Our fabrication customers keep asking how to get big welded frames from one bay to the next without tying up a crane. I want us to sell them a low battery-powered flatbed cart on rails: 10 t payload, 4 x 2 m deck, 20 m/min, about 120 a year. It runs on 24 kg/m light rail (107 mm high, 51 mm head) at 1,435 mm gauge, let in flush with the floor, and we supply a first 7 m with each cart. Tracks can fall 1 in 100. The load's centre may sit 250 mm off lengthways and 100 mm sideways. Frames stand on feet, up to 5 t on a 300 x 300 mm patch, within the middle 1.6 m of the width.

Nothing may stick up past the loading surface, which can be 620 mm above the rails at most. Doorways allow 2.35 m overall width. Keep 25 mm of air over the floor, wheel flanges aside. Without its track the cart must stay under 5 t, because that's what the hall cranes lift. People fence loads in with 40 mm square stakes. Customers have 48 V chargers, and a charge must give 4.3 hours of driving. Charging happens indoors, so battery gas has to meet EN 62485-3.

One person drives it, walking alongside or from across the hall. It has to warn people, stop for anyone in its way and at the ends of the track, and pull up within 0.3 m fully loaded. If it dies under load, they must be able to tow it. Aim for a works cost of 15,000 euros with the track. We have machining, sheet and plate work, welding, painting and assembly here, and suppliers for castings, forgings, gears, heat treatment, extrusions, mouldings, rubber and electrical gear.

---

I allow 4.2 t for the cart, so 14.2 t rolls: 139 kN. An even load gives 35 kN a wheel. With the load's centre off by the permitted amounts on a 3,000 mm wheelbase and rails 1,486 mm apart at their centres, the worst wheel carries 0.583 x 0.567 x 98 + 10.3 = 43 kN. For side thrust I take a fifth of that, 8.6 kN. The wheelbase also has to stand one 5 t foot set down first at the very end. That foot acts 350 mm outside the axle, 17 kN m, against 62 kN m from the cart's own weight. At a corner it puts 49 x 1.12 x 0.94 + 10.3 = 62 kN on one wheel, with the cart at rest.

**Getting the deck low over the wheels**

A girder lying wholly above 300 mm wheels has, with deck and mat on it, about 280 mm left under the 620 limit. That is strong enough, but the battery and drive then need hangers below it. I prefer deep box girders from 110 to 540 mm, cut away over each wheel, so that the battery bearers and cross beams weld straight to their webs. An I-beam can't straddle a wheel; a box puts one web 2.5 mm and the other 43.5 mm from a bearing's plane. The deck adds 12 mm and a rubber mat 8, so the load stands at 560.

With 10 t at mid-span, 100 mm off the middle, the worse girder sees 56 kN x 3 m / 4 = 42 kN m. Webs of 15 mm and flanges of 20 have a section modulus of 2.5 million mm³, so that is 17 MPa. Over the wheels, the 220 mm webs and top flange alone have 0.35 million mm³, or 49 MPa under the end foot's 17 kN m. That is far more girder than strength asks, and the mass limit has room for it.

At 120 carts a year no press tool pays. The frame is S235 plate, cut and welded, with folded channel for beams, stringers and rim. Two deck openings give access to battery and drive. Each is shut by four ribbed leaves of 19 kg, which one person can lift. A 5 t foot on one leaf gives 49 kN x (150 - 37.5) mm = 5.5 kN m, or 175 MPa.

**Wheels that stay square in a welded frame**

A 300 mm wheel on the flat 45 mm of the rail head has a contact pressure of 0.418 x √(43,000 x 210,000 / (45 x 150)), about 480 MPa, or 580 at rest under the corner foot. I have the wheels sand-cast in 42CrMo4, turned and hardened to about 350 HB. Plain forged discs would do too, but casting gives the hollow web without machining it away.

One through axle per pair would need four bearings in line across a welded frame. Each wheel gets a short C45 axle instead, in two spherical roller bearings 174 mm apart. The side thrust at the rail adds 8.6 x 150 / 174 = 7.4 kN to one bearing's 21.5. Bending is then 28.9 kN x 87 mm = 2.5 kN m, which is 42 MPa on the full 85 mm seat and somewhat more through the keyway. The corner foot, with 31 kN on each bearing, makes it 45. The ductile iron housings push up against a shelf and lengthways against a post, so their bolts don't carry the wheel load. Shim packs under both feet square each wheel. There are 960 housings a year, which pays for a pattern.

**One drive for two wheels**

I assume 1.5 % rolling resistance, 2.1 kN, and the fall adds 1.4. At 0.333 m/s and 88 % efficiency, 3.5 kN takes 1.3 kW, so I choose a 1.6 kW motor of 10.2 N m at 1,500 rpm. A 70.7:1 reducer gives 20 m/min and 10.2 x 70.7 x 0.88 / 0.15 = 4.2 kN of pull. A motor for each front wheel would avoid the cross shafts, but it doubles motors, reducers and brakes. At this cost aim one drive wins.

The controller's limit of 105 A, 2.5 times the rated current, puts 1,590 N m on a reducer rated for 1,600, at 88 % efficiency. Even if one wheel takes it all, the 60 mm axle end sees 37 MPa in torsion, keyway aside, and each gear coupling is rated at 2,350 N m. Lower losses could bring up to 1,800 N m, so the reducer's maker must confirm that for starts, or the limit drops to 93 A. The couplings take up the frame's misalignment, and their spacers drop out so that a wheel or the reducer comes away alone.

A 16 N m spring brake on the motor's tail holds 16 x 70.7 / 0.15 = 7.5 kN at the rail, against 1.4 kN of slope. A knob on the cart's left side screws it open for towing.

**What happens at the end of the track**

A magnetic switch cuts travel when the cart's end is 300 mm from the end stops. Should that fail, the wheels run up steel wedges with a 25° face. The 790 J of a loaded cart at full speed lifts one axle 11 mm, and each wedge sees 35 x tan 25° = 16 kN, or 20 under the worst wheel. Driving on over them with the full load takes 32 kN, against a peak pull of 10.6. Buffer-height stops would stand some 250 mm out of the floor; these are about 105 mm high and pass under the buffers.

**Battery, gas and cables**

Eight 6 V, 180 Ah lead-acid blocks make 48 V. They weigh 248 kg; lithium would save mass that the limit doesn't ask for, at a price that the cost aim does mind. On charge they need 2.2 m³/h of air and 60 cm² of outlet. The gas leaves close under the deck, through rows of 50 mm holes in three beams and the rear rim, away from motor and switchgear. One wall passes 118 cm² and three pass 157, which makes 72 cm² in series.

The controller, contactor, isolator and relays sit in a folded steel box in the front end, reached by a door. Power and signal cables to the rear run in separate steel tubes under the cross beams, and a short third tube takes the drive's cables over the coupling; glands seal and grip them at the box. A 160 A fuse at the battery and a 100 A breaker guard the cables, while the controller and a thermostat guard the motor. Stop buttons at both ends, on the pendant and, when radio is chosen, on its transmitter open the contactor and drop the brake. A key chooses pendant or radio, so only one station commands.

**Putting it together**

The girders are welded first, then joined by beams, rim and deck, and the frame is blasted and painted. With the frame on its back, wheel units go in and are shimmed and bolted, then the drive is bolted to its bed and the coupling spacers are bolted in. The control box is mostly fitted out on the bench, slid onto two arms and bolted. Batteries, hatches and mats come last. The mats roll back for service.

**Against the brief**

- Payload of 10 t, load off centre: met. The girder sees at most 49 MPa of S235's 235, the axle 42 of the roughly 80 that C45 endures at a keyed press seat, and the wheel 43,000 / (45 x 300) = 3.2 N/mm² of the 4.5 that DIN 15070 allows on 490 MPa rail.
- 5 t foot: met on the leaves, 175 MPa of 235. The widest rear deck panel, 402 x 600 mm between its supports, is to be calculated and tested; if it yields, it needs another stringer.
- Deck of 4 x 2 m with nothing above it: met. Height: met, 560 mm of 620.
- Width: met, 2,100 mm of 2,350 over the stake pockets, which are 44 mm clear for 40 mm stakes.
- Floor clearance: met, 30 mm at the wheel posts for 25.
- Mass: to be weighed. I allow 4.2 t, or 4.56 t with the track.
- Rails and gauge: met, 7 m at 1,435 mm, with 5 mm of side play at the flange.
- Speed: met, 20 m/min at rated motor speed. The fall of 1 in 100: met if rolling resistance stays near 1.5 %.
- 4.3 hours: to be tested. 180 Ah / 42 A gives 4.3 h at full motor current, before lamps and controls, but drains the blocks flat; the 80 % that spares them gives 3.4 h. Level cruising should take about half that current, so about 6 h.
- 48 V charging: met, once the customer's charger has the plug that fits the cart's keyed socket. EN 62485-3 outlet: met, 72 cm² for 60, if that charger keeps the gassing current to 1 A per 100 Ah, which customers must be asked.
- Stopping in 0.3 m: to be tested; I estimate 0.15 m.
- Walking alongside: met by the pendant. Warning and remote control: lamps with sounders and a radio are fitted, but loudness over the hall's noise and radio range are to be tested.
- Towing: met, with a rigid bar that ends in a fork and a 20 mm pin. The brake screws open, but a dead cart that is only pushed at its buffers could run away on a fall. So each end has a towing eye, and the bar is hitched before the brake is opened. The eye is welded across the end of the left girder, over both webs. Three times the 3.5 kN pull gives 10.5 kN x 215 mm / 4 = 0.56 kN m, or 82 MPa beside the hole. Pulling 715 mm off the middle puts 3.5 x 715 / 3,000 = 0.8 kN sideways on each axle, which the wheel flanges take. A plate above the eye limits the tow to 20 m/min, since the wheels turn the motor and a faster tow would overspeed it.
- Stopping for people: missed. One photoelectric sensor at each end reaches 3 m, but it looks straight ahead from 350 mm off the middle, so someone close in front of the far corner goes unseen. A safety-rated laser scanner, proved over the full 2.1 m, must take its place at each end and, when the cart heads that way, cut the current to motor and brake without relying on the controller; the pair will weigh on the cost aim.
- Track ends: missed in one case. Switch and wedges stop the cart empty or fully loaded, but if the switch has failed, a part load from an estimated 0.6 t right over the driven axle could give grip enough to climb the rear wedges. Each end needs a second, separate limit switch that opens the contactor and drops the brake; a cart that trips it has to be towed back with the brake screwed open. How these switches join the stop chain has to be worked out, as the signal gland's eight holes and the terminal strip's 25 ways are all taken.
- Cost: not costed; parts, work and track have to be added up against 15,000 euros. The single drive, lead-acid blocks and cut-and-folded frame serve it.

Also open: the sensors stand about 85 mm proud, within the stroke of the 100 mm buffers, so a hard bump can break one. The scanners must sit behind the fully squeezed buffers and still see past the cart's corners, and that place has to be worked out.

The model below has neither the scanners nor the second limit switches yet, and mustn't be released without them.

design.py (build123d, millimetres) builds the pieces and their assembly, and ends with product, the parts list, where each made piece names the folder of its shop programs. Its other words: bodies: what moves as one, the first standing still; joins: how the copies of a body hold; joints: a tree, each at 0 in the pose drawn; lifts_off: kept on by its weight, or free to be pulled out; stops: copies that meet at the end of a range; couples: gears, screws, belts and cables; followers: pushed along until they touch; cables: drawn only; order: each copy with the way it comes from, and how far; show: about six seconds of the product at work; stands: false if it is held, hung or bolted down; mounted: what a wall, door or bench holds; carries: the load of its use; yearly: how many are made in a year; spec: the ratings, loads, sizes and flows of such a product; drives: what moves each axis; tools: tool points with their payload; unit: two parts of one bought reducer or screw. Part 1 of 4:

FILE: design.py
"""Battery rail transfer cart, 10 t, deck 4 x 2 m, on a length of its track.

x runs across the track and y along it; the control end faces -y.
Heights are above the rail head, which lies RAIL_H above the bed of the rail trench.
"""
import math
from itertools import accumulate

from build123d import *


# Track: light rail 24 kg/m
GAUGE = 1435
RAIL_H, RAIL_HEAD, RAIL_FOOT, RAIL_WEB = 107, 51, 92, 11
RAIL_X = (GAUGE + RAIL_HEAD) / 2
RAIL_ENDS = (-4200, 2800)  # clipped and grouted into the floor
RAIL_L = RAIL_ENDS[1] - RAIL_ENDS[0]
WEDGE_L, WEDGE_W, WEDGE_T, WEDGE_SLOPE, WEDGE_BACK = 280, 80, 6, 25, 55  # end stops: they pass under the buffers, and the wheels run up their gentle side
WEDGE_BASE = WEDGE_L - 2 * WEDGE_T
WEDGE_RISE = WEDGE_BASE / sum(1 / math.tan(math.radians(angle)) for angle in (WEDGE_SLOPE, WEDGE_BACK))
WEDGE_PEAK = (WEDGE_T + WEDGE_RISE / math.tan(math.radians(WEDGE_BACK)), WEDGE_T + WEDGE_RISE)
LIMIT_X, LIMIT_Y, LIMIT_GAP = -635, 1000, 300  # limit switches: they trip when the cart's end is LIMIT_GAP from the wedges
LIMIT_L, LIMIT_W, LIMIT_H, LIMIT_EAR_T, LIMIT_SCREW, LIMIT_TAP = 110, 36, 55, 6, 46, 12  # the case of switch and magnet

# Deck
DECK_L, DECK_W, DECK_T = 4000, 2000, 12
FRAME_TOP = 540
DECK_TOP = FRAME_TOP + DECK_T
DECK_SEAM = 700
HATCH_W, HATCH_L, HATCH_GAP, HATCH_LEAVES, HATCH_GRIP = 900, 640, 2, 4, 230  # each opening is shut by four leaves of 19 kg
HATCH_PITCH = (HATCH_W - HATCH_GAP) / HATCH_LEAVES
HATCH_RIB_X, HATCH_RIB_L, HATCH_RIB_H = 65, 590, 60
MAT_T, MAT_GAP = 8, 2
EDGING_W, EDGING_INSET = 30, 6
EDGING_X, EDGING_Y = DECK_W / 2 - EDGING_INSET - EDGING_W / 2, DECK_L / 2 - EDGING_INSET - EDGING_W / 2
MAT_W = EDGING_X - EDGING_W / 2 - 1.5 * MAT_GAP
MAT_L = 2 * EDGING_Y - EDGING_W - 2 * MAT_GAP
SIDE_EDGING_L, END_EDGING_L = 2 * EDGING_Y + EDGING_W, 2 * EDGING_X - EDGING_W
RIM_H, RIM_W, RIM_T, RIM_COPE = 120, 55, 6, 8
RIM_Z = FRAME_TOP - RIM_H
POCKET_W, POCKET_D, POCKET_T, POCKET_R, POCKET_L, POCKET_Z = 50, 50, 3, 5, 100, 450
END_POCKETS, SIDE_POCKETS = (-975, 0, 975), (-1955, -820, 820, 1955)
EYE_D, EYE_R, EYE_Y, EYE_Z = 28, 62, 1240, 380
EYE_X = DECK_W / 2 - RIM_W - EYE_D / 2
EYE_STAY_Z = 360

# Box girders
GIRDER_IN, GIRDER_OUT, GIRDER_Z = 600, 830, 110
GIRDER_X, GIRDER_W = (GIRDER_IN + GIRDER_OUT) / 2, GIRDER_OUT - GIRDER_IN
WEB_T, FLANGE_T, PLATE_T = 15, 20, 12
WEB_XS = (GIRDER_IN + WEB_T / 2, GIRDER_OUT - WEB_T / 2)
WEB_Z = GIRDER_Z + FLANGE_T
FLANGE_LIP, ROOT_GAP = 10, 2
DIAPHRAGMS, COPE = (-1300, -1125, -305, 305, 1125, 1300), 15
BAY_IN, BAY_OUT, BAY_MOUTH, BAY_TOP, BAY_SIDE, BAY_T = 1350, 1790, 1880, 300, 860, 20
POST_Y, POST_Z = BAY_IN - BAY_T, 30
NOTCH_L, NOTCH_H, NOTCH_R = 100, 25, 12  # in the cheeks, over the shelf's bolts
GUSSET_L, GUSSET_Z = 190, 205
APRON_T, APRON_Z, APRON_SET = 6, 145, 3
APRON_Y = DECK_L / 2 - APRON_SET
SPARE_HOLE = (580, 190)
BUFFER_D, BUFFER_L, BUFFER_Z, BUFFER_GROOVES = 86, 100, 245, (16, 46)
BUFFER_STUD = 40
TOW_W, TOW_TIP, TOW_L, TOW_EDGE, TOW_T, TOW_Z = 220, 50, 50, 10, 20, 350  # towing eyes, on the left girder's ends
TOW_HOLE, TOW_HOLE_Y = 21, 28
TOW_PLATE_W, TOW_PLATE_H, TOW_PLATE_T = 120, 60, 1

# Beams and ribs under the deck
BEAM_H, BEAM_W, BEAM_T = 250, 80, 10
BEAM_Z = FRAME_TOP - BEAM_H
BEAM_YS = (300, 1130, 1730)  # backs of the channels; their flanges point away from the hatches
VENT_D, VENT_Z, VENT_PITCH, VENT_COUNT = 50, 495, 150, 8  # in the rear three cross beams and the rear rim
DRIVE_HATCH_Y = -(BEAM_YS[1] + BEAM_YS[2]) / 2
STRINGER_X, STRINGER_L = 430, 2 * BEAM_YS[0]
RIB_XS, RIB_H = (-300, 0, 300), 200
OUTRIGGERS, OUTRIGGER_Z = (-1860, -1340, -450, 450, 1340, 1860), 330
CONDUIT_END = 1815
POWER_CONDUIT, SIGNAL_CONDUIT = dict(d=42, wall=2, x=-490), dict(d=25, wall=1.5, x=-550)
MOTOR_CONDUIT = {**POWER_CONDUIT, "x": -340}
POWER_CONDUIT_L, SIGNAL_CONDUIT_L, MOTOR_CONDUIT_L = CONDUIT_END - BEAM_YS[0], 2 * CONDUIT_END, 415

# Wheels and axles
WHEEL_D, WHEEL_W, WHEEL_X, AXLE_Y = 300, 100, 738, 1500
AXLE_Z = WHEEL_D / 2
WHEEL_FLANGE_D, FLANGE_PLAY, FLANGE_CONE = 340, 5, 3
FLANGE_W = GAUGE / 2 - FLANGE_PLAY - (WHEEL_X - WHEEL_W / 2)
WHEEL_HUB_D, WHEEL_RIM_D, WHEEL_WEB_T, WHEEL_DRAFT = 135, 235, 44, 4
WHEEL_SLOT_W, WHEEL_SLOT_L = 116, 190
SEAT_D, COLLAR_D, JOURNAL_D, DRIVE_D = 85, 95, 75, 60
SEAT_PRESS, JOURNAL_PRESS, DRIVE_PRESS = 0.08, 0.03, 0.05  # s6, m6 and r6 on H7
JOURNAL_START, AXLE_END, DRIVE_L = 606, 845, 100  # each wheel has a short axle of its own
AXLE_START, IDLE_START = JOURNAL_START - DRIVE_L, 2 * WHEEL_X - AXLE_END
WHEEL_KEY = dict(w=22, h=14, l=80, shaft=9, hub=5.4)  # DIN 6885 A
DRIVE_KEY = dict(w=18, h=11, l=90, shaft=7, hub=4.4)  # DIN 6885 A
DRIVE_KEY_X, CENTRE_DEPTH = JOURNAL_START - DRIVE_L / 2, 5

# Corner bearing housings for spherical roller bearings 22215
BEARING_D, BEARING_W, BEARING_OFFSET = 130, 31, 87
HOUSING_BORE = BEARING_D + 0.04  # G7
HOUSING_W, HOUSING_BODY_W, HOUSING_BOSS_D, HOUSING_DRAFT, HOUSING_STOCK = 50, 44, 190, 1.5, 3
SHIM_T, SHIM_SLOT, FOOT_HOLE = 2, 18, 19  # packs of 0.5 to 3.5 square each wheel; the holes leave the bolts that much room
HOUSING_SEAT = BAY_TOP - AXLE_Z - SHIM_T  # from the axle to both feet
HOUSING_RELIEF = 14  # clears the weld between shelf and post
HOUSING_EAR, HOUSING_EAR_T, HOUSING_HEEL, HOUSING_HEEL_W, HOUSING_FILLET = 192, 25, 118, 50, 11
HOUSING_POCKET = ((-128, 128), (-128, 25), (-85, 85), (-25, 128))
SHELF_BOLTS, POST_BOLTS, POST_BOLT_DEPTH = (131, 168), (-98, -63), 28
NIPPLE_DEPTH, TOOLING_HOLES = 8, [(-122, -15), (65, 120)]
COVER_D, COVER_T, COVER_PCD, COVER_RECESS_D = 180, 10, 158, 118
SPIGOT = (HOUSING_W - BEARING_W) / 2
HUB_SEAL, AXLE_SEAL, SEAL_LIP = dict(d=COLLAR_D, outer=120, w=12), dict(d=JOURNAL_D, outer=100, w=10), 5
SEAL_PRESS, LIP_PRESS = 0.3, 0.8  # on the diameter
SPACER_L = BEARING_OFFSET - BEARING_W / 2 - WHEEL_W / 2
HOUSING_XS = (WHEEL_X - BEARING_OFFSET, WHEEL_X + BEARING_OFFSET)

# Drive: a brake motor flanged on a reducer, and a gear coupling to each front wheel
STAGES = [dict(wheel=66, pinion=14, module=2.5, face=(-55, 25)), dict(wheel=75, pinion=18, module=1.5, face=(28, 66)), dict(wheel=72, pinion=20, module=1.25, face=(-58, -30))]
LAYSHAFT_AT, INPUT_AT, MOTOR_AT = accumulate((stage["wheel"] + stage["pinion"]) * stage["module"] / 2 for stage in STAGES)  # behind the driven axle
GEARING = math.prod(stage["wheel"] / stage["pinion"] for stage in STAGES)
MOTOR_RPM, MOTOR_NM, OVERLOAD, EFFICIENCY = 1500, 10.2, 2.5, 0.88
CASE_R, CASE_TAIL_R, CASE_HALF, CASE_WALL, OUTPUT_D, OUTPUT_SHOULDER = 98, 70, 85, 12, 70, 96
CASE_INSIDE, CASE_TOP = CASE_HALF - CASE_WALL, BEAM_Z - AXLE_Z
CASE_FEET, CASE_FOOT_W, CASE_BOLT_Z, CASE_TAP, DOWEL_D, DOWEL_L = (-40, 250), 50, 60, 32, 12, 30
ADAPTER_FACE, ADAPTER_T = -125, 20
MOTOR_FLANGE, MOTOR_FLANGE_T, MOTOR_PCD, MOTOR_SPIGOT_D, MOTOR_SPIGOT_L = 190, 14, 215, 180, 4  # IEC 60072 flange FF215
SHAFT_D, SHAFT_L = 28, 60
MOTOR_KEY = dict(w=8, h=7, l=50, shaft=4, hub=3.3)  # DIN 6885 A
MOTOR_D, MOTOR_BACK, MOTOR_TERMINALS = 160, -275, (-175, -215)
THERMOSTAT_Z, THERMOSTAT_TOP = -249, MOTOR_D / 2 + 16  # its socket on the brush band
BRAKE_D, BRAKE_L, BRAKE_PCD, BRAKE_SHAFT_D = 150, 60, 132, 20
COUPLING_HUB_D, COUPLING_MESH_D, COUPLING_MESH_Z, COUPLING_SLEEVE_D, COUPLING_FLOAT = 84, 92, 68, 104, 5
COUPLING_D, COUPLING_PCD, COUPLING_BOLTS, COUPLING_T, SPACER_FLANGE_T = 156, 130, 8, 20, 14
COUPLING_FACE = DRIVE_L + COUPLING_FLOAT
COUPLING_SPAN = JOURNAL_START - OUTPUT_SHOULDER - 2 * COUPLING_FACE

# The screw that frees the brake from the cart's left side
RELEASE_Y, RELEASE_Z, RELEASE_HOLE, RELEASE_SCREW_L, RELEASE_PLAY = 1420, 380, 15, 460, 2
RELEASE_REACH = (AXLE_Y - RELEASE_Y - MOTOR_AT, RELEASE_Z - AXLE_Z)  # from the motor's axis
LEVER_L, LEVER_ANGLE = math.hypot(*RELEASE_REACH), math.degrees(math.atan2(RELEASE_REACH[1], RELEASE_REACH[0]))
LEVER_PAD_T, LEVER_SWING = 6, 6
RELEASE_TIP = ADAPTER_FACE + MOTOR_BACK - BRAKE_L / 2 - LEVER_PAD_T / 2 - RELEASE_PLAY
KNOB_D, KNOB_H, KNOB_THREAD, WELD_NUT_H, THIN_NUT_H = 63, 40, 22, 10, 6
KNOB_X = RELEASE_TIP - RELEASE_SCREW_L + KNOB_THREAD
RELEASE_STROKE = -GIRDER_OUT - WELD_NUT_H - THIN_NUT_H - KNOB_X

# Battery
CELL_W, CELL_L, CELL_H, CELL_POST, CELL_POST_H = 180, 260, 250, 93, 18
CELL_PLAY = 3
CELL_XS, CELL_Y = [(k - 1.5) * (CELL_W + CELL_PLAY) for k in range(4)], (CELL_L + CELL_PLAY) / 2
TRAY_H, TRAY_T = 60, 4
TRAY_W, TRAY_L = 4 * CELL_W + 5 * CELL_PLAY + 2 * TRAY_T, 2 * CELL_L + 3 * CELL_PLAY + 2 * TRAY_T
TRAY_Z = WEB_Z + RIM_W
CELL_Z = TRAY_Z + TRAY_T
CLAMP_L, CLAMP_W, CLAMP_T, TIE_X, TIE_L = 830, 30, 4, 390, 300
FUSE_SCREW, FUSE_STUD, FUSE_DROP = 48, 26, 33
SHIELD_T, SHIELD_PLAY, SHIELD_GRIP = 3, 5, 25

# Control box. Places on its panel and door are (right, up) from their middle.
SHEET_T, CORNER_GAP, RELIEF = 1.5, 0.2, 1
BOX_LEFT, BOX_W, BOX_H, BOX_PROUD, BOX_BORDER, BOX_PLAY = -245, 275, 260, 25, 20, 2
BOX_RIGHT, BOX_X, BOX_Z = BOX_LEFT + BOX_W, BOX_LEFT + BOX_W / 2, RIM_Z - BOX_PLAY - BOX_H / 2
BOX_FRONT = -DECK_L / 2 - BOX_PROUD
BOX_BACK = -(BEAM_YS[2] + BEAM_W + PLATE_T)
BOX_DEPTH = BOX_BACK - BOX_FRONT - SHEET_T
BOX_BOLTS = [(a * 102, b * 94) for a in (-1, 1) for b in (-1, 1)]
REST_X, REST_L, REST_ROOT, REST_TIP, REST_LEAD_IN = 122, 150, 28, 12, 4  # two arms under the box
POWER, CHARGE, LEAD, CORE = 10, 6, 5, 2.5  # across single cores of 25 and 10 mm2, multicore leads, and the panel's cores of 0.75 mm2
# Cable glands to EN 62444: thread, across flats, and the holes of the sealing insert
POWER_PORT = dict(y=-1936, z=215, d=50, flats=60, circle=21, ring=(CHARGE, POWER, POWER, POWER, POWER), middle=())
SIGNAL_PORT = dict(y=-1936, z=298, d=40, flats=50, circle=18, ring=7 * (LEAD,), middle=(LEAD,))
GLAND_L, GLAND_THREAD, GLAND_PITCH, GLAND_SEAL, GLAND_NUT_H, GLAND_PLAY = 42, 12, 1.5, 16, 8, 0.5
PORT_D = 12  # holes for cord grips and grommets
SMALL_PORTS = dict(pendant=(-2013, 236), key=(-1970, 230), sensor=(-1850, 315), stop=(-1935, 388))
PANEL_W, PANEL_H, PANEL_T = 228, 212, 6
PANEL_NOTCH, STUD_D, STUD_L = 24, 6, 18
PANEL_STUDS = [(side * u, v) for u, v in ((102, 68), (72, -94)) for side in (-1, 1)]
PANEL_Y = BOX_BACK - SHEET_T - PANEL_T
CONTROLLER_AT, CONTROLLER_SCREW, CONTROLLER_STUDS = (-24, 58), 58, (-39, -13, 13, 39)
CONTACTOR_AT, CONTACTOR_SCREW, CONTACTOR_STUD = (68, 52), 38, 12
DIN_AT, DIN_L, DIN_SCREW = (0, -36), 222, 95  # EN 60715 top-hat rail 35 x 7.5
RESISTOR_AT, RESISTOR_SCREW, RESISTOR_TAG, RESISTOR_H = (102, 31), 21, 10, 16
STRIP_U, FUSES_U, RELAY_US, CONVERTER_U, RECEIVER_U, END_BRACKET_US = -61, -10, (5, 22), 49, 86, (-108, 107)
ISOLATOR_AT, CHARGE_FUSE_AT, FLOOR_SCREW, FLOOR_TAP = (-60, -1943), (-14, -2002), 26, 12
CHARGE_FUSE_H, CHARGE_FUSE_STUD = 30, 12
SOCKET_AT, SOCKET_W, SOCKET_H, SOCKET_L, SOCKET_SCREW, SOCKET_FLANGE_T = (500, 270), 38, 32, 40, 28, 6  # in the rear apron
AERIAL_AT, AERIAL_STUD = (-20, -1860), 16
DOOR_D, DOOR_INSET, DOOR_OPEN = 18, 2, 113
DOOR_W, DOOR_H = BOX_W - 2 * DOOR_INSET, BOX_H - 2 * DOOR_INSET
GASKET_W, GASKET_T, GASKET_SQUEEZE = 8, 3, 1
DOOR_GAP = GASKET_T - GASKET_SQUEEZE
HINGE_D, HINGE_L, HINGE_PIN_D, HINGE_OFFSET = 10, 29, 6, 5.5
HINGE_X, HINGE_Y, HINGE_ZS = BOX_LEFT - HINGE_OFFSET, BOX_FRONT - DOOR_GAP / 2, (BOX_Z - 75, BOX_Z + 75)
METER_AT, METER_W, METER_H = (-93, 71), 45, 25
LATCH_AT, LATCH_W, LATCH_L, LATCH_SCREW, LATCH_SPINDLE, CAM_L = (66, -10), 22, 76, 44, 27, 63
BIN_W, BIN_L, BIN_H, BIN_FRONT, BIN_Z = 205, 180, 130, -2004, 165
PENDANT_L, PENDANT_W, PENDANT_H, PENDANT_X, PENDANT_Z, PENDANT_GAP = 150, 50, 46, 150, 280, 20  # it lies in the bin's mouth, a finger's width behind the wall
HOOK_T, HOOK_SPAN, HOOK_LIP, HOOK_PLAY, HOOK_ROOT, TRANSMITTER_Y = 3, 110, 10, 2, 35, -1902
KEY_X, KEY_Z, BUTTON_HOLE = 135, 230, 22.5  # IEC 60947-5-1 panel hole
LAMP_D, LAMP_BASE_L, LAMP_L, LAMP_Y, LAMP_Z, LAMP_SCREW = 90, 55, 170, 1870, 368, 28
REAR_LAMP_Y, LAMP_WINDOW, LAMP_PLATE, LAMP_RECESS = 1930, (205, 80), 106, 8  # rear lamp
STOP_D, FRONT_STOP_X, FRONT_STOP_Z = 60, 72, SMALL_PORTS["stop"][1]
STOP_FOOT, STOP_LEG, STOP_BRACKET_H = 40, 68, 50
STOP_AT = (-110, 330)  # rear stop button
SENSOR_X, SENSOR_Z, SENSOR_W, SENSOR_H, SENSOR_L, SENSOR_GAP = 362, 322, 30, 90, 72, 10
SENSOR_SCREWS = ((32, -30), (66, 30))
BRACKET_T, BRACKET_FOOT, BRACKET_LEG, BRACKET_H = 3, 35, 78, 102
BRACKET_SCREWS = ((24, -35), (24, 35))
SENSOR_PORT = (469, 221)

# Fasteners: ISO 273 clearance holes; (across flats, head, nut) of ISO 4017 and ISO 4032; ISO 7089 washers
CLEAR = {4: 4.5, 5: 5.5, 6: 6.6, 8: 9, 10: 11, 12: 13.5, 16: 17.5}
HEX = {6: (10, 4, 5.2), 8: (13, 5.3, 6.8), 10: (16, 6.4, 8.4), 12: (18, 7.5, 10.8), 16: (24, 10, 14.8)}
WASHER = {6: (6.4, 12, 1.6), 10: (10.5, 20, 2), 16: (17, 30, 3)}
LOCK_WASHER, NYLON = (17, 30.7, 3.4), {6: 1.8, 10: 3, 16: 4.8}
PAN = {4: (8, 3.1), 5: (9.5, 3.7)}
PITCH = {4: 0.7, 5: 0.8, 6: 1, 8: 1.25, 10: 1.5, 12: 1.75, 16: 2}

X, Y, Z = Vector(1, 0, 0), Vector(0, 1, 0), Vector(0, 0, 1)
SIDES = (-1, 1)
CORNERS = [(sx, sy) for sy in SIDES for sx in SIDES]
ON_FLOOR = (Align.CENTER, Align.CENTER, Align.MIN)


# Features that several pieces share


def span(x0, x1, y0, y1, z0, z1, mode=Mode.ADD):
    """A block between its limits, in the part that is being built."""
    with Locations((x0, y0, z0)):
        Box(x1 - x0, y1 - y0, z1 - z0, align=Align.MIN, mode=mode)


def rounds(d, z0, z1, places=((0, 0),), mode=Mode.ADD):
    """Round bosses along z, in the part that is being built."""
    with Locations(*[(x, y, z0) for x, y in places]):
        Cylinder(d / 2, z1 - z0, align=ON_FLOOR, mode=mode)


def bores(d, z0, z1, places=((0, 0),)):
    rounds(d, z0, z1, places, Mode.SUBTRACT)


def bolt_circle(d, count, start=0):
    return [(d / 2 * math.cos(math.radians(start + 360 * k / count)), d / 2 * math.sin(math.radians(start + 360 * k / count))) for k in range(count)]


def turned(profile):
    """A solid of revolution about z through (diameter, z) corners."""
    with BuildPart() as part:
        with BuildSketch(Plane.XZ):
            with BuildLine():
                Polyline(*[(d / 2, z) for d, z in profile], close=True)
            make_face()
        revolve(axis=Axis.Z)
    return part.part


def plate(outline, thickness, holes=(), windows=()):
    """A flat piece about its middle plane. holes: (x, y, d); windows: (x, y, width, height, corner radius)."""
    with BuildPart() as part:
        with BuildSketch():
            with BuildLine():
                Polyline(*outline, close=True)
            make_face()
            for x, y, d in holes:
                with Locations((x, y)):
                    Circle(d / 2, mode=Mode.SUBTRACT)
            for x, y, w, h, r in windows:
                with Locations((x, y)):
                    RectangleRounded(w, h, r, mode=Mode.SUBTRACT)
        extrude(amount=thickness / 2, both=True)
    return part.part


def oblong(x0, x1, y0, y1):
    return [(x0, y0), (x1, y0), (x1, y1), (x0, y1)]


def channel(length, width, leg, wall, mitred=False):
    """A channel along x: its back on z = 0, its legs toward +z."""
    # Folded channel; its root radii of one wall, which the copes of ribs and outriggers clear, aren't drawn
    with BuildPart() as part:
        with BuildSketch(Plane.YZ):
            Rectangle(width, leg, align=(Align.CENTER, Align.MIN))
            with Locations((0, wall)):
                Rectangle(width - 2 * wall, leg, align=(Align.CENTER, Align.MIN), mode=Mode.SUBTRACT)
        extrude(amount=length / 2, both=True)
        if mitred:
            for end in SIDES:
                split(bisect_by=Plane((end * length / 2, 0, 0), z_dir=(end, 0, 1)), keep=Keep.BOTTOM)
    return part.part


def folded_tray(width, length, depth, t):
    """A floor on z = 0 with four walls folded up at a radius of t; the walls meet corner to corner above a relief."""
    with BuildPart() as part:
        Box(width - 4 * t, length - 4 * t, t, align=ON_FLOOR)
        for way, reach, run in ((X, width, length), (-X, width, length), (Y, length, width), (-Y, length, width)):
            across = Plane((0, 0, 0), x_dir=way, z_dir=way.cross(Z))
            with BuildSketch(across) as bend:
                with Locations((reach / 2 - 2 * t, 2 * t)):
                    Circle(2 * t)
                    Circle(t, mode=Mode.SUBTRACT)
                    Rectangle(2 * t, 2 * t, align=(Align.MIN, Align.MAX), mode=Mode.INTERSECT)
                with Locations((reach / 2 - t, 2 * t)):
                    Rectangle(t, RELIEF * t, align=Align.MIN)
            extrude(bend.sketch, amount=run / 2 - 2 * t, both=True)
            with BuildSketch(across) as wall:
                with Locations((reach / 2 - t, (2 + RELIEF) * t)):
                    Rectangle(t, depth - (2 + RELIEF) * t, align=Align.MIN)
            extrude(wall.sketch, amount=run / 2 - t - CORNER_GAP, both=True)
    return part.part


def pierce_walls(holes, width, t):
    """Holes (side, y, z, d) through the walls of a tray that face along x."""
    for side, y, z, d in holes:
        with Locations(Plane((side * (width - t) / 2, y, z), z_dir=X)):
            Cylinder(d / 2, 2 * t, mode=Mode.SUBTRACT)


def pierce_front(holes, length, t):
    """Holes (x, z, d) through the wall of a tray that faces -y."""
    for x, z, d in holes:
        with Locations(Plane((x, -length / 2, z), z_dir=-Y)):
            Hole(d / 2, t)


def hub_keyway(key, bore, z0, z1):
    span(0, bore / 2 + key["hub"], -key["w"] / 2, key["w"] / 2, z0, z1, Mode.SUBTRACT)


def shaft_keyway(key, d, z):
    with BuildSketch(Plane((d / 2 - key["shaft"], 0, z), x_dir=Z, z_dir=X)) as slot:
        SlotOverall(key["l"], key["w"])
    extrude(slot.sketch, amount=key["h"], mode=Mode.SUBTRACT)


# Girders


def make_girder_web():
    return plate(oblong(-POST_Y, POST_Y, WEB_Z, FRAME_TOP), WEB_T)


def make_cheek():
    """The end of a web, cut away over the wheel and notched for the rim. The brake's release screw passes the hole of the left front pair.

    The notch in its lower edge leaves the shelf's tapped holes open, and the weld stops at it.
    """
    end, rim, shelf = DECK_L / 2 - PLATE_T, DECK_L / 2 - RIM_W - ROOT_GAP, BAY_TOP + BAY_T
    outline = [(POST_Y, shelf), (BAY_OUT, shelf), (BAY_MOUTH, GIRDER_Z), (end, GIRDER_Z), (end, RIM_Z), (rim, RIM_Z), (rim, FRAME_TOP), (POST_Y, FRAME_TOP)]
    return plate(outline, WEB_T, [(RELEASE_Y, RELEASE_Z, RELEASE_HOLE)], [(AXLE_Y + sum(SHELF_BOLTS) / 2, shelf, NOTCH_L, 2 * NOTCH_H, NOTCH_R)])


def make_top_flange():  # its seams lie in weld chamfers and are dressed flush for the deck
    half = GIRDER_W / 2 - WEB_T
    return plate(oblong(0, DECK_L / 2 - RIM_W, -half, half), FLANGE_T)


LIMIT_HOLES = [(side * LIMIT_SCREW, 0) for side in SIDES]
FLANGE_HOLES = [(end * LIMIT_Y + x, -LIMIT_X - GIRDER_X) for end in SIDES for x, _ in LIMIT_HOLES]


def bottom_flange_blank():
    """Both ends are notched for the wheels."""
    half, notch = GIRDER_W / 2 + FLANGE_LIP, POST_Y - FLANGE_T
    near, far = (WHEEL_X - GIRDER_X + side * WHEEL_SLOT_W / 2 for side in SIDES)
    end = [(POST_Y, -half), (POST_Y, near), (notch, near), (notch, far), (POST_Y, far), (POST_Y, half)]
    return plate(end + [(-x, y) for x, y in reversed(end)], FLANGE_T)


def make_bottom_flange():  # tapped from below for the limit switches
    with BuildPart() as part:
        add(bottom_flange_blank())
        bores(5, -FLANGE_T / 2, LIMIT_TAP - FLANGE_T / 2, FLANGE_HOLES)
        bores(4.2, -FLANGE_T / 2, LIMIT_TAP + 2 - FLANGE_T / 2, FLANGE_HOLES)
    return part.part


def make_diaphragm():  # its coped corners vent the box
    half, low, high = GIRDER_W / 2 - WEB_T, WEB_Z, FRAME_TOP - FLANGE_T
    side = [(half - COPE, low), (half, low + COPE), (half, high - COPE), (half - COPE, high)]
    return plate(side + [(-x, y) for x, y in reversed(side)], PLATE_T)


SHELF_HOLES = [(x, AXLE_Y + y) for x in HOUSING_XS for y in SHELF_BOLTS]
POST_HOLES = [(x, AXLE_Z + z) for x in HOUSING_XS for z in POST_BOLTS]


def make_shelf():
    """The bearing housings carry the cart on its underside."""
    return plate(oblong(GIRDER_IN, BAY_SIDE, POST_Y, BAY_OUT), BAY_T, [(x, y, 16) for x, y in SHELF_HOLES], [(WHEEL_X, AXLE_Y, WHEEL_SLOT_W, WHEEL_SLOT_L, 10)])


def make_post():
    """It straddles the wheel and takes the thrust of the bearing housings."""
    near, far, top = WHEEL_X - WHEEL_SLOT_W / 2, WHEEL_X + WHEEL_SLOT_W / 2, AXLE_Z + WHEEL_SLOT_L / 2
    outline = [(GIRDER_IN, POST_Z), (near, POST_Z), (near, top), (far, top), (far, POST_Z), (BAY_SIDE, POST_Z), (BAY_SIDE, BAY_TOP), (GIRDER_IN, BAY_TOP)]
    return plate(outline, BAY_T, [(x, z, FOOT_HOLE) for x, z in POST_HOLES])


def make_gusset():
    return plate([(0, 0), (GUSSET_L, 0), (GUSSET_L, PLATE_T / 2), (0, BAY_SIDE - GIRDER_OUT)], PLATE_T)


def make_buffer_plate():
    return plate(oblong(-GIRDER_W / 2, GIRDER_W / 2, GIRDER_Z, RIM_Z), PLATE_T, [(0, BUFFER_Z, CLEAR[16])])


def make_towing_eye():  # y runs outward from the buffer plate; its foot reaches over both webs behind
    foot, tip = TOW_W / 2, TOW_TIP / 2
    return plate([(-foot, 0), (foot, 0), (foot, TOW_EDGE), (tip, TOW_L), (-tip, TOW_L), (-foot, TOW_EDGE)], TOW_T, [(0, TOW_HOLE_Y, TOW_HOLE)])


# Frame


def make_cross_beam():
    return channel(2 * GIRDER_IN, BEAM_H, BEAM_W, BEAM_T)


def vent_holes(height):
    """In the back of a channel of that height under the deck, with y up."""
    return [((k - (VENT_COUNT - 1) / 2) * VENT_PITCH, VENT_Z - FRAME_TOP + height / 2) for k in range(VENT_COUNT)]


# On charge the pack needs 2.2 m3/h of air and 60 cm2 of outlet (EN 62485-3). Air comes in from below, and the gas leaves close under the deck,
# away from motor and switchgear, through three beams and the rear rim: 118 cm2 over the pack and 157 in each further wall, 72 in series.
def make_vented_beam():
    with BuildPart() as part:
        add(make_cross_beam())
        bores(VENT_D, 0, BEAM_T, vent_holes(BEAM_H))
    return part.part


def make_stringer():
    return channel(STRINGER_L, RIM_H, RIM_W, RIM_T)


BED_L = BEAM_YS[2] - BEAM_YS[1]
BED_DOWELS = [(foot - AXLE_Y - DRIVE_HATCH_Y, 0) for foot in CASE_FEET]
BED_BOLTS = [(x, side * CASE_BOLT_Z) for x, _ in BED_DOWELS for side in SIDES]
BED_DOWEL_HOLE = DOWEL_D + 0.2


def make_drive_bed():  # the reducer hangs under it
    with BuildPart() as part:
        add(channel(BED_L, BEAM_H, BEAM_W, BEAM_T))
        bores(CLEAR[16], 0, BEAM_T, BED_BOLTS)
        bores(BED_DOWEL_HOLE, 0, BEAM_T, BED_DOWELS)
    return part.part


FUSE_HOLES = [(side * FUSE_SCREW, FUSE_DROP) for side in SIDES]


def make_fuse_stringer():  # it holds the main fuse beside the battery, under the shield
    with BuildPart() as part:
        add(make_stringer())
        bores(5, 0, RIM_T, FUSE_HOLES)
    return part.part


TIE_HOLES = [(side * TIE_X, 0) for side in SIDES]


def make_bearer():  # it carries the battery tray
    with BuildPart() as part:
        add(channel(2 * GIRDER_IN, RIM_H, RIM_W, RIM_T))
        bores(CLEAR[10], 0, RIM_T, TIE_HOLES)
    return part.part


def make_deck_rib():  # its coped tongues reach into two cross beams
    half, tongue = (BEAM_YS[1] - BEAM_YS[0]) / 2, FRAME_TOP - BEAM_T - 1
    tip, root = half - BEAM_T, half - BEAM_W
    end = [(tip, FRAME_TOP - RIB_H), (tip, tongue - COPE), (tip - COPE, tongue), (root, tongue), (root, FRAME_TOP)]
    return plate([(BEAM_YS[0] + half + x, z) for x, z in end + [(-x, z) for x, z in reversed(end)]], PLATE_T)


def make_outrigger():  # its coped tongue reaches into the rim
    tip, root, high, low = DECK_W / 2 - RIM_T, DECK_W / 2 - RIM_W, FRAME_TOP - RIM_T - 1, RIM_Z + RIM_T + 1
    tongue = [(root, low), (tip - RIM_COPE, low), (tip, low + RIM_COPE), (tip, high - RIM_COPE), (tip - RIM_COPE, high), (root, high)]
    return plate([(GIRDER_OUT, OUTRIGGER_Z), (root, RIM_Z), *tongue, (root, FRAME_TOP), (GIRDER_OUT, FRAME_TOP)], PLATE_T)


def make_eye_stay():  # it ties a leg of the lifting eye to the girder, down into the bend
    leg = EYE_X - EYE_D / 2
    return plate([(GIRDER_OUT, OUTRIGGER_Z), (leg, EYE_STAY_Z), (leg, FRAME_TOP), (GIRDER_OUT, FRAME_TOP)], PLATE_T)


def make_side_rim():
    return channel(DECK_L, RIM_H, RIM_W, RIM_T, mitred=True)


def make_end_rim():
    return channel(DECK_W, RIM_H, RIM_W, RIM_T, mitred=True)


def make_vented_rim():  # the battery's gas leaves by its holes
    with BuildPart() as part:
        add(make_end_rim())
        bores(VENT_D, 0, RIM_T, vent_holes(RIM_H))
    return part.part


def make_stake_pocket():
    """Open at both ends, to take a stake and to drain."""
    with BuildPart() as part:
        with BuildSketch():
            RectangleRounded(POCKET_W, POCKET_D, POCKET_R)
            RectangleRounded(POCKET_W - 2 * POCKET_T, POCKET_D - 2 * POCKET_T, POCKET_R - POCKET_T, mode=Mode.SUBTRACT)
        extrude(amount=POCKET_L)
    return part.part


def make_lifting_eye():
    """Its legs are welded to deck, rim and stays. It yields at twice the 16 kN that turning the frame over puts across it."""
    leg = FRAME_TOP - EYE_Z
    with BuildPart() as part:
        with BuildLine(Plane.XZ) as path:
            Line((-EYE_R, leg), (-EYE_R, 0))
            ThreePointArc((-EYE_R, 0), (0, -EYE_R), (EYE_R, 0))
            Line((EYE_R, 0), (EYE_R, leg))
        with BuildSketch(Plane.XY.offset(leg)):
            with Locations((-EYE_R, 0)):
                Circle(EYE_D / 2)
        sweep(path=path.line)
    return part.part


def conduit(size, length):
    with BuildPart() as part:
        rounds(size["d"], 0, length)
        bores(size["d"] - 2 * size["wall"], 0, length)
    return part.part


def make_power_conduit():
    return conduit(POWER_CONDUIT, POWER_CONDUIT_L)


def make_signal_conduit():
    return conduit(SIGNAL_CONDUIT, SIGNAL_CONDUIT_L)


def make_motor_conduit():  # it leads the cables of motor and brake over the coupling
    return conduit(MOTOR_CONDUIT, MOTOR_CONDUIT_L)


BRACKET_HOLES = [(SENSOR_X + x, SENSOR_Z + z) for x, z in BRACKET_SCREWS]
SENSOR_HOLES = [(*SENSOR_PORT, PORT_D), *[(x, z, 5) for x, z in BRACKET_HOLES]]


def make_plain_apron():
    return plate(oblong(BOX_PLAY - BOX_LEFT, GIRDER_IN, APRON_Z, RIM_Z), APRON_T, [(*SPARE_HOLE, PORT_D)])


def make_sensor_apron():
    return plate(oblong(-BOX_LEFT, GIRDER_IN, APRON_Z, RIM_Z), APRON_T, SENSOR_HOLES)


SOCKET_SCREWS = [(side * SOCKET_SCREW, 0) for side in SIDES]
SOCKET_HOLES = [(SOCKET_AT[0] + x, SOCKET_AT[1]) for x, _ in SOCKET_SCREWS]


def make_rear_apron():
    windows = [(BOX_RIGHT + LAMP_WINDOW[0] / 2, LAMP_Z, *LAMP_WINDOW, 8), (*SOCKET_AT, SOCKET_W + 2, SOCKET_H + 2, 2)]
    return plate(oblong(-GIRDER_IN, GIRDER_IN, APRON_Z, RIM_Z), APRON_T, [*SENSOR_HOLES, (*STOP_AT, BUTTON_HOLE), *[(x, z, 5) for x, z in SOCKET_HOLES]], windows)


def make_lamp_plate():
    edge = APRON_Y - APRON_T - REAR_LAMP_Y
    holes = [(0, 0, PORT_D), *[(0, side * LAMP_SCREW, CLEAR[5]) for side in SIDES]]
    return plate(oblong(edge - LAMP_PLATE, edge, RIM_Z - LAMP_Z - LAMP_PLATE, RIM_Z - LAMP_Z), APRON_T, holes)


def make_box_hanger():
    return plate(oblong(-BOX_W / 2, BOX_W / 2, -BOX_H / 2 - REST_ROOT - PLATE_T, FRAME_TOP - BOX_Z), PLATE_T, [(u, v, 8) for u, v in BOX_BOLTS])


def make_box_rest():  # x runs from the hanger; the box slides in on two of them and stands there with its holes in line
    return plate([(0, 0), (0, -REST_ROOT), (REST_L, -REST_TIP), (REST_L, -REST_LEAD_IN), (REST_L - 3 * REST_LEAD_IN, 0)], PLATE_T)


# Deck


def deck_plate(y0, y1, hatch=None):
    return plate(oblong(-DECK_W / 2, DECK_W / 2, y0, y1), DECK_T, windows=[] if hatch is None else [(0, hatch, HATCH_W, HATCH_L, 12)])


def make_front_deck():
    return deck_plate(-DECK_L / 2, -DECK_SEAM, DRIVE_HATCH_Y)


def make_middle_deck():
    return deck_plate(-DECK_SEAM, DECK_SEAM, 0)


def make_rear_deck():
    return deck_plate(DECK_SEAM, DECK_L / 2)


def make_hatch():  # one leaf: it lies flush on two cross beams and is lifted by its hand slots
    with BuildPart() as part:
        with BuildSketch():
            RectangleRounded(HATCH_PITCH - HATCH_GAP, HATCH_L - 2 * HATCH_GAP, 12)
            with Locations((0, -HATCH_GRIP), (0, HATCH_GRIP)):
                SlotOverall(105, 32, mode=Mode.SUBTRACT)
        extrude(amount=DECK_T / 2, both=True)
    return part.part


def make_hatch_rib():  # with two of them a leaf bears 7 kN m; the rated load on 300 x 300 puts 5.5 on each of two
    half = HATCH_RIB_L / 2
    return plate([(-half, 0), (-half, -COPE), (HATCH_RIB_H - half, -HATCH_RIB_H), (half - HATCH_RIB_H, -HATCH_RIB_H), (half, -COPE), (half, 0)], PLATE_T)


def strip_of(length, width):
    with BuildPart() as part:
        Box(length, width, MAT_T)
    return part.part


def make_side_edging():
    return strip_of(SIDE_EDGING_L, EDGING_W)


def make_end_edging():
    return strip_of(END_EDGING_L, EDGING_W)


def make_mat():
    """A length off the roll; it lies loose within the edging and rolls back from the hatches."""
    return strip_of(MAT_L, MAT_W)


# Wheelsets


def wheel_tread():
    """Flange and tread as (diameter, z), from the inner face at z = 0 to the outer."""
    d, top = WHEEL_D, WHEEL_FLANGE_D
    return [(top - 8, 0), (top, 4), (top, FLANGE_W - FLANGE_CONE - 4), (top - 8, FLANGE_W - FLANGE_CONE), (d, FLANGE_W), (d, WHEEL_W - 3), (d - 6, WHEEL_W)]


def wheel_recess(face, inward):
    """The cast hollow between hub and rim on one face, from the hub outward."""
    floor, lean = face + inward * (WHEEL_W - WHEEL_WEB_T) / 2, 2 * WHEEL_DRAFT
    return [(WHEEL_HUB_D, face), (WHEEL_HUB_D + lean, floor), (WHEEL_RIM_D - lean, floor), (WHEEL_RIM_D, face)]


def web_corners(part):
    floors = ((WHEEL_W - WHEEL_WEB_T) / 2, (WHEEL_W + WHEEL_WEB_T) / 2)
    return [e for e in part.edges().filter_by(GeomType.CIRCLE) if WHEEL_HUB_D < 2 * e.radius < WHEEL_RIM_D and any(abs(e.arc_center.Z - z) < 0.01 for z in floors)]


def make_wheel():
    bore = [(SEAT_D + 2, WHEEL_W), (SEAT_D, WHEEL_W - 1), (SEAT_D, 1), (SEAT_D + 2, 0)]
    with BuildPart() as part:
        add(turned([*wheel_recess(0, 1), *wheel_tread(), *reversed(wheel_recess(WHEEL_W, -1)), *bore]))
        fillet(web_corners(part), 8)
        hub_keyway(WHEEL_KEY, SEAT_D, 0, WHEEL_W)
    return part.part


def axle_steps(driven):
    """(diameter, from, to) along a wheel's axle, measured from the cart's middle."""
    collar, hub = HOUSING_XS[0] + BEARING_W / 2, WHEEL_X - WHEEL_W / 2
    journal, seat_end = JOURNAL_D + JOURNAL_PRESS, hub + WHEEL_W - 1
    inner = [(DRIVE_D + DRIVE_PRESS, AXLE_START, JOURNAL_START), (journal, JOURNAL_START, collar)] if driven else [(journal, IDLE_START, collar)]
    return [*inner, (COLLAR_D, collar, hub), (SEAT_D + SEAT_PRESS, hub, seat_end), (journal, seat_end, AXLE_END)]


def axle_keyways(driven):
    """(key, seat's diameter, place)"""
    return [(DRIVE_KEY, DRIVE_D, DRIVE_KEY_X)] * driven + [(WHEEL_KEY, SEAT_D, WHEEL_X)]


def wheel_axle(driven):
    steps, centre, hub = axle_steps(driven), 2 * CENTRE_DEPTH * math.tan(math.radians(30)), WHEEL_X - WHEEL_W / 2
    inner_end = steps[0][1]
    profile = [(0, inner_end + CENTRE_DEPTH), (centre, inner_end)]
    for d, start, end in steps:
        profile += [(d - 2, start), (d, start + 1)] if start < hub else [(d, start)]
        profile += [(d, end - 1), (d - 2, end)] if end >= hub else [(d, end)]
    with BuildPart() as part:
        add(turned([*profile, (centre, AXLE_END), (0, AXLE_END - CENTRE_DEPTH)]))
        for keyway in axle_keyways(driven):
            shaft_keyway(*keyway)
    return part.part


def make_half_axle():  # of a front wheel: its inner end takes the gear coupling
    return wheel_axle(driven=True)


def make_idle_axle():  # each rear wheel turns by itself
    return wheel_axle(driven=False)


def ring_profile(outer, bore, z0, z1, edge=1):
    return [(bore + 2 * edge, z0), (outer - 2 * edge, z0), (outer, z0 + edge), (outer, z1 - edge), (outer - 2 * edge, z1), (bore + 2 * edge, z1), (bore, z1 - edge), (bore, z0 + edge)]


SPACER_BORE = JOURNAL_D + 0.1


def make_spacer():  # the outer hub seal runs on it; retaining compound holds and seals it on the journal
    return turned(ring_profile(COLLAR_D, SPACER_BORE, 0, SPACER_L))


COVER_HOLES = bolt_circle(COVER_PCD, 4, 45)


def housing_outline(stock):
    """Corners of the bearing housing about its bore: x toward the cart's end, y up. stock stands on the feet and under the ear."""
    foot, boss, ear = HOUSING_SEAT + stock, HOUSING_BOSS_D / 2, HOUSING_SEAT - HOUSING_EAR_T - stock
    heel, toe = HOUSING_HEEL_W - HOUSING_SEAT, HOUSING_SEAT - HOUSING_RELIEF - stock
    return [(-toe, foot), (-foot, toe), (-foot, -HOUSING_HEEL), (heel, -HOUSING_HEEL), (heel + HOUSING_HEEL - boss, -boss), (boss, -boss), (boss, ear), (HOUSING_EAR, ear),
            (HOUSING_EAR, foot)]


def housing_casting():
    """The housing as cast, parted in its middle plane."""
    boss = HOUSING_BOSS_D / 2
    with BuildPart() as part:
        with BuildSketch() as outline:
            Polygon(*housing_outline(HOUSING_STOCK), align=None)
            fillet(outline.vertices().sort_by_distance((boss, -boss, 0))[0], boss)
            fillet(outline.vertices().sort_by_distance((boss, HOUSING_SEAT - HOUSING_EAR_T, 0))[0], HOUSING_FILLET)
        extrude(amount=HOUSING_BODY_W / 2, taper=HOUSING_DRAFT)
        with BuildSketch(Plane.XY.offset(HOUSING_BODY_W / 2)):
            Circle(COVER_D / 2 + 1)
        extrude(amount=(HOUSING_W - HOUSING_BODY_W) / 2 + HOUSING_STOCK, taper=10)
        fillet([e for e in part.edges().filter_by(GeomType.CIRCLE) if abs(e.radius - COVER_D / 2 - 1) < 0.01], 3)
        with BuildSketch(Plane.XY.offset(HOUSING_BODY_W / 2)) as pocket:
            Polygon(*HOUSING_POCKET, align=None)
            fillet(pocket.vertices(), 6)
        extrude(amount=-10, taper=10, mode=Mode.SUBTRACT)
        fillet(part.edges().filter_by_position(Axis.Z, HOUSING_BODY_W / 2 - 10.1, HOUSING_BODY_W / 2 - 9.9), 3)
        Cone(BEARING_D / 2 - HOUSING_STOCK - 1, BEARING_D / 2 - HOUSING_STOCK + 0.5, HOUSING_W / 2 + HOUSING_STOCK, align=ON_FLOOR, mode=Mode.SUBTRACT)
        mirror(about=Plane.XY)
    return part.part


def make_bearing_housing():
    half, boss, ear = HOUSING_W / 2, HOUSING_BOSS_D / 2, HOUSING_SEAT - HOUSING_EAR_T
    with BuildPart() as part:
        add(housing_casting())
        span(-HOUSING_SEAT, 2 * HOUSING_EAR, -2 * HOUSING_HEEL, HOUSING_SEAT, -half, half, Mode.INTERSECT)
        with BuildSketch():
            with Locations((boss + HOUSING_FILLET - HOUSING_STOCK, ear)):
                RectangleRounded(2 * HOUSING_EAR, 4 * HOUSING_FILLET, HOUSING_FILLET, align=(Align.MIN, Align.MAX))
        extrude(amount=half, both=True, mode=Mode.SUBTRACT)
        add(turned([(0, -half), (BEARING_D + 2, -half), (HOUSING_BORE, 1 - half), (HOUSING_BORE, half - 1), (BEARING_D + 2, half), (0, half)]), mode=Mode.SUBTRACT)
        bores(CLEAR[8], -half, half, COVER_HOLES)
        bores(CLEAR[6], -half, half, TOOLING_HOLES)
        with Locations(*[Plane((x, HOUSING_SEAT, 0), z_dir=Y) for x in SHELF_BOLTS]):
            Hole(FOOT_HOLE / 2, HOUSING_EAR_T + 1)
        with Locations(*[Plane((-HOUSING_SEAT, y, 0), z_dir=-X) for y in POST_BOLTS]):
            Hole(8, POST_BOLT_DEPTH)
            Hole(7, POST_BOLT_DEPTH + 6)
        with Locations(Plane((boss, 0, 0), z_dir=X)):  # grease way into the bearing's groove
            Hole(4, NIPPLE_DEPTH)
            Hole(3.5, boss - BEARING_D / 2 + 2)
    return part.part


def shim(start, end, bolts):
    """It lies under a whole foot; its slots open toward +y, so that it slides in past the loosened bolts."""
    with BuildPart() as part:
        with BuildSketch():
            with Locations(((start + end) / 2, 0)):
                Rectangle(end - start, HOUSING_BODY_W)
            with Locations(*[(x, HOUSING_BODY_W / 2) for x in bolts]):
                SlotCenterToCenter(HOUSING_BODY_W, SHIM_SLOT, rotation=90, mode=Mode.SUBTRACT)
        extrude(amount=SHIM_T / 2, both=True)
    return part.part


def make_shelf_shim():
    return shim(HOUSING_RELIEF - HOUSING_SEAT, HOUSING_EAR, SHELF_BOLTS)


def make_post_shim():
    return shim(-HOUSING_HEEL, HOUSING_SEAT - HOUSING_RELIEF, POST_BOLTS)


def cover_outside():
    """Spigot and flange of a bearing cover as (diameter, z); the housing's face is at z = 0."""
    spigot = BEARING_D - 0.1
    return [(spigot - 1, -SPIGOT), (spigot, 0.5 - SPIGOT), (spigot, 0), (COVER_D, 0), (COVER_D, COVER_T - 1), (COVER_D - 2, COVER_T)]


def seal_seat(seal):
    """The bore of a cover that holds a lip seal, from the flange's face to the spigot's end."""
    floor, way = COVER_T - SEAL_LIP, seal["d"] + 3
    return [(way, COVER_T), (way, floor), (seal["outer"], floor), (seal["outer"], 1 - SPIGOT), (seal["outer"] + 1, -SPIGOT)]


END_COVER_INSIDE = [(0, COVER_T), (0, 0), (COVER_RECESS_D, 0), (COVER_RECESS_D, -SPIGOT)]


def cover(inside, hole):
    with BuildPart() as part:
        add(turned(cover_outside() + inside))
        bores(hole, 0, COVER_T, COVER_HOLES)
    return part.part


def make_end_cover():
    return cover(END_COVER_INSIDE, CLEAR[8])


def axle_cover_inside():
    floor = COVER_T - SEAL_LIP - AXLE_SEAL["w"]
    return [*seal_seat(AXLE_SEAL)[:3], (AXLE_SEAL["outer"], floor), (AXLE_SEAL["outer"] + 1, floor - 1), (COVER_RECESS_D, floor - 1), (COVER_RECESS_D, -SPIGOT)]


def make_axle_cover():
    return cover(axle_cover_inside(), CLEAR[8])


def make_hub_cover():  # tapped M8 for the bolts that pass through the housing
    return cover(seal_seat(HUB_SEAL), 8)


# Battery


TRAY_DRAINS = [(x, 0, 20) for x in (-TRAY_W / 4, TRAY_W / 4)]


def make_battery_tray():
    with BuildPart() as part:
        add(folded_tray(TRAY_W, TRAY_L, TRAY_H, TRAY_T))
        for x, y, d in TRAY_DRAINS:
            bores(d, 0, TRAY_T, [(x, y)])
    return part.part


CLAMP_HOLES = [(x, CLAMP_W / 2 + CLAMP_T / 2) for x, _ in TIE_HOLES]

def make_battery_clamp():
    with BuildPart() as part:
        with BuildSketch(Plane.YZ):
            Rectangle(CLAMP_W, CLAMP_T, align=Align.MIN)
            Rectangle(CLAMP_T, CLAMP_W, align=Align.MIN)
        extrude(amount=CLAMP_L / 2, both=True)
        bores(CLEAR[10], 0, CLAMP_T, CLAMP_HOLES)
    return part.part


def make_battery_shield():  # it lies on the clamps and keeps hands, tools and hatch leaves off the posts and the fuse
    x, y = STRINGER_X - SHIELD_PLAY, BEAM_YS[0] - SHIELD_PLAY
    return plate(oblong(-x, x, -y, y), SHIELD_T, [(0, side * CELL_L / 4, SHIELD_GRIP) for side in SIDES])


# Control box: its back is the tray's floor, x to the right and y up


def box_port(side, y, z, d):
    return side, z - BOX_Z, BOX_BACK - y, d


BOX_SIDE_HOLES = [*[box_port(-1, p["y"], p["z"], p["d"] + GLAND_PLAY) for p in (POWER_PORT, SIGNAL_PORT)], *[box_port(1, y, z, PORT_D) for y, z in SMALL_PORTS.values()],
                  box_port(1, -LAMP_Y, LAMP_Z, PORT_D), *[box_port(1, -LAMP_Y, LAMP_Z + side * LAMP_SCREW, CLEAR[5]) for side in SIDES]]
FLOOR_SCREWS = [(x + side * FLOOR_SCREW, y) for x, y in (ISOLATOR_AT, CHARGE_FUSE_AT) for side in SIDES]
BOX_BACK_HOLES = [*[(u, v, CLEAR[8]) for u, v in BOX_BOLTS], *[(u, v, STUD_D) for u, v in PANEL_STUDS]]
BOX_FLOOR_HOLES = [(x - BOX_X, BOX_BACK - y, CLEAR[5]) for x, y in FLOOR_SCREWS] + [(AERIAL_AT[0] - BOX_X, BOX_BACK - AERIAL_AT[1], CLEAR[12])]


def make_control_box():  # its folded corners, like those of door and bin, are welded shut before coating
    with BuildPart() as part:
        add(folded_tray(BOX_W, BOX_H, BOX_DEPTH, SHEET_T))
        for u, v, d in BOX_BACK_HOLES:
            bores(d, 0, SHEET_T, [(u, v)])
        pierce_walls(BOX_SIDE_HOLES, BOX_W, SHEET_T)
        pierce_front(BOX_FLOOR_HOLES, BOX_H, SHEET_T)
    return part.part


def make_box_frame():
    return plate(oblong(-BOX_W / 2, BOX_W / 2, -BOX_H / 2, BOX_H / 2), SHEET_T, windows=[(0, 0, BOX_W - 2 * BOX_BORDER, BOX_H - 2 * BOX_BORDER, 2)])


def make_door_gasket():  # the door's rim sinks into it by a third
    return plate(oblong(-BOX_W / 2, BOX_W / 2, -BOX_H / 2, BOX_H / 2), GASKET_T, windows=[(0, 0, BOX_W - 2 * GASKET_W, BOX_H - 2 * GASKET_W, 2)])


CONTROLLER_HOLES = [(CONTROLLER_AT[0] + side * CONTROLLER_SCREW, CONTROLLER_AT[1]) for side in SIDES]
CONTACTOR_HOLES = [(CONTACTOR_AT[0], CONTACTOR_AT[1] + side * CONTACTOR_SCREW) for side in SIDES]
DIN_HOLES = [(DIN_AT[0] + side * DIN_SCREW, DIN_AT[1]) for side in SIDES]
RESISTOR_HOLES = [(RESISTOR_AT[0], RESISTOR_AT[1] + side * RESISTOR_SCREW) for side in SIDES]
GEAR_HOLES = CONTROLLER_HOLES + CONTACTOR_HOLES + RESISTOR_HOLES
PANEL_HOLES = GEAR_HOLES + DIN_HOLES


def make_panel():
    """It carries the switchgear and leads the controller's heat into the frame. It hangs on the box's studs, and its corners are cut away round the box's bolts."""
    holes = [*[(u, v, CLEAR[STUD_D]) for u, v in PANEL_STUDS], *[(u, v, 4) for u, v in PANEL_HOLES]]
    notches = [(sx * PANEL_W / 2, sy * PANEL_H / 2, 2 * PANEL_NOTCH, 2 * PANEL_NOTCH, PANEL_T) for sx, sy in CORNERS]
    return plate(oblong(-PANEL_W / 2, PANEL_W / 2, -PANEL_H / 2, PANEL_H / 2), PANEL_T, holes, notches)


DOOR_WINDOWS = [(-u, v, w, h) for (u, v), w, h in ((METER_AT, METER_W, METER_H), (LATCH_AT, LATCH_W, LATCH_L))]
DOOR_HOLES = [(-LATCH_AT[0], LATCH_AT[1] + side * LATCH_SCREW) for side in SIDES]


def make_door():
    """Seen from inside: x toward the hinges."""
    with BuildPart() as part:
        add(folded_tray(DOOR_W, DOOR_H, DOOR_D, SHEET_T))
        for x, y, w, h in DOOR_WINDOWS:
            span(x - w / 2, x + w / 2, y - h / 2, y + h / 2, 0, SHEET_T, Mode.SUBTRACT)
        bores(CLEAR[4], 0, SHEET_T, DOOR_HOLES)
    return part.part


BIN_X, BIN_Y = BOX_RIGHT + BIN_W / 2, BIN_FRONT + BIN_L / 2
BIN_FRONT_HOLES = [(KEY_X - BIN_X, KEY_Z - BIN_Z, BUTTON_HOLE)]
BIN_SIDE_HOLES = [(-1, SMALL_PORTS["key"][0] - BIN_Y, SMALL_PORTS["key"][1] - BIN_Z, 2 * PORT_D)]


def make_pendant_bin():
    with BuildPart() as part:
        add(folded_tray(BIN_W, BIN_L, BIN_H, SHEET_T))
        pierce_walls(BIN_SIDE_HOLES, BIN_W, SHEET_T)
        pierce_front(BIN_FRONT_HOLES, BIN_L, SHEET_T)
    return part.part


def make_pendant_hook():  # x runs from the bin's front wall; two of them cradle the pendant and leave its waist free for the hand
    near, far = PENDANT_GAP - HOOK_PLAY, PENDANT_GAP + PENDANT_W + HOOK_PLAY
    outline = [(0, -HOOK_ROOT), (far + HOOK_LIP, -HOOK_LIP), (far + HOOK_LIP, HOOK_LIP), (far + HOOK_PLAY, HOOK_LIP), (far, 0), (near, 0), (near - HOOK_PLAY, HOOK_LIP), (0, HOOK_LIP)]
    return plate(outline, HOOK_T)


SENSOR_BRACKET = dict(foot=BRACKET_FOOT, leg=BRACKET_LEG, width=BRACKET_H, in_foot=[(x, y, CLEAR[5]) for x, y in BRACKET_SCREWS],
                      in_leg=[(z, y, CLEAR[4]) for z, y in SENSOR_SCREWS])
STOP_BRACKET = dict(foot=STOP_FOOT, leg=STOP_LEG, width=STOP_BRACKET_H, in_foot=[], in_leg=[(FRONT_STOP_X - BOX_RIGHT, 0, BUTTON_HOLE)])


def angle_bracket(foot, leg, width, in_foot, in_leg):
    """The foot lies on z = 0, the leg's outer face on x = 0. Holes: (x, y, d) in the foot and (z, y, d) in the leg."""
    with BuildPart() as part:
        with BuildSketch(Plane.XZ) as section:
            Rectangle(foot, BRACKET_T, align=Align.MIN)
            Rectangle(BRACKET_T, leg, align=Align.MIN)
            fillet(section.vertices().sort_by_distance((BRACKET_T, BRACKET_T, 0))[0], BRACKET_T)
            fillet(section.vertices().sort_by_distance((0, 0, 0))[0], 2 * BRACKET_T)
        extrude(amount=width / 2, both=True)
        for x, y, d in in_foot:
            bores(d, 0, BRACKET_T, [(x, y)])
        for z, y, d in in_leg:
            with Locations(Plane((0, y, z), z_dir=-X)):
                Hole(d / 2, BRACKET_T)
    return part.part


def make_sensor_bracket():
    return angle_bracket(**SENSOR_BRACKET)


def make_stop_bracket():  # it holds the front stop button out of the recess, facing along the track
    return angle_bracket(**STOP_BRACKET)


# End stops: x runs from the back toward the cart.
# A loaded cart that overruns at full speed (790 J) climbs 11 over 24 of travel, and pushes each wedge with 16 kN (0.23 g).
# To drive on over them takes 32 kN with the rated load, against a pull of 10.6, and 8 kN empty, against a grip of 5.5.


def make_wedge_sole():
    return plate(oblong(0, WEDGE_L, -WEDGE_W / 2, WEDGE_W / 2), WEDGE_T)
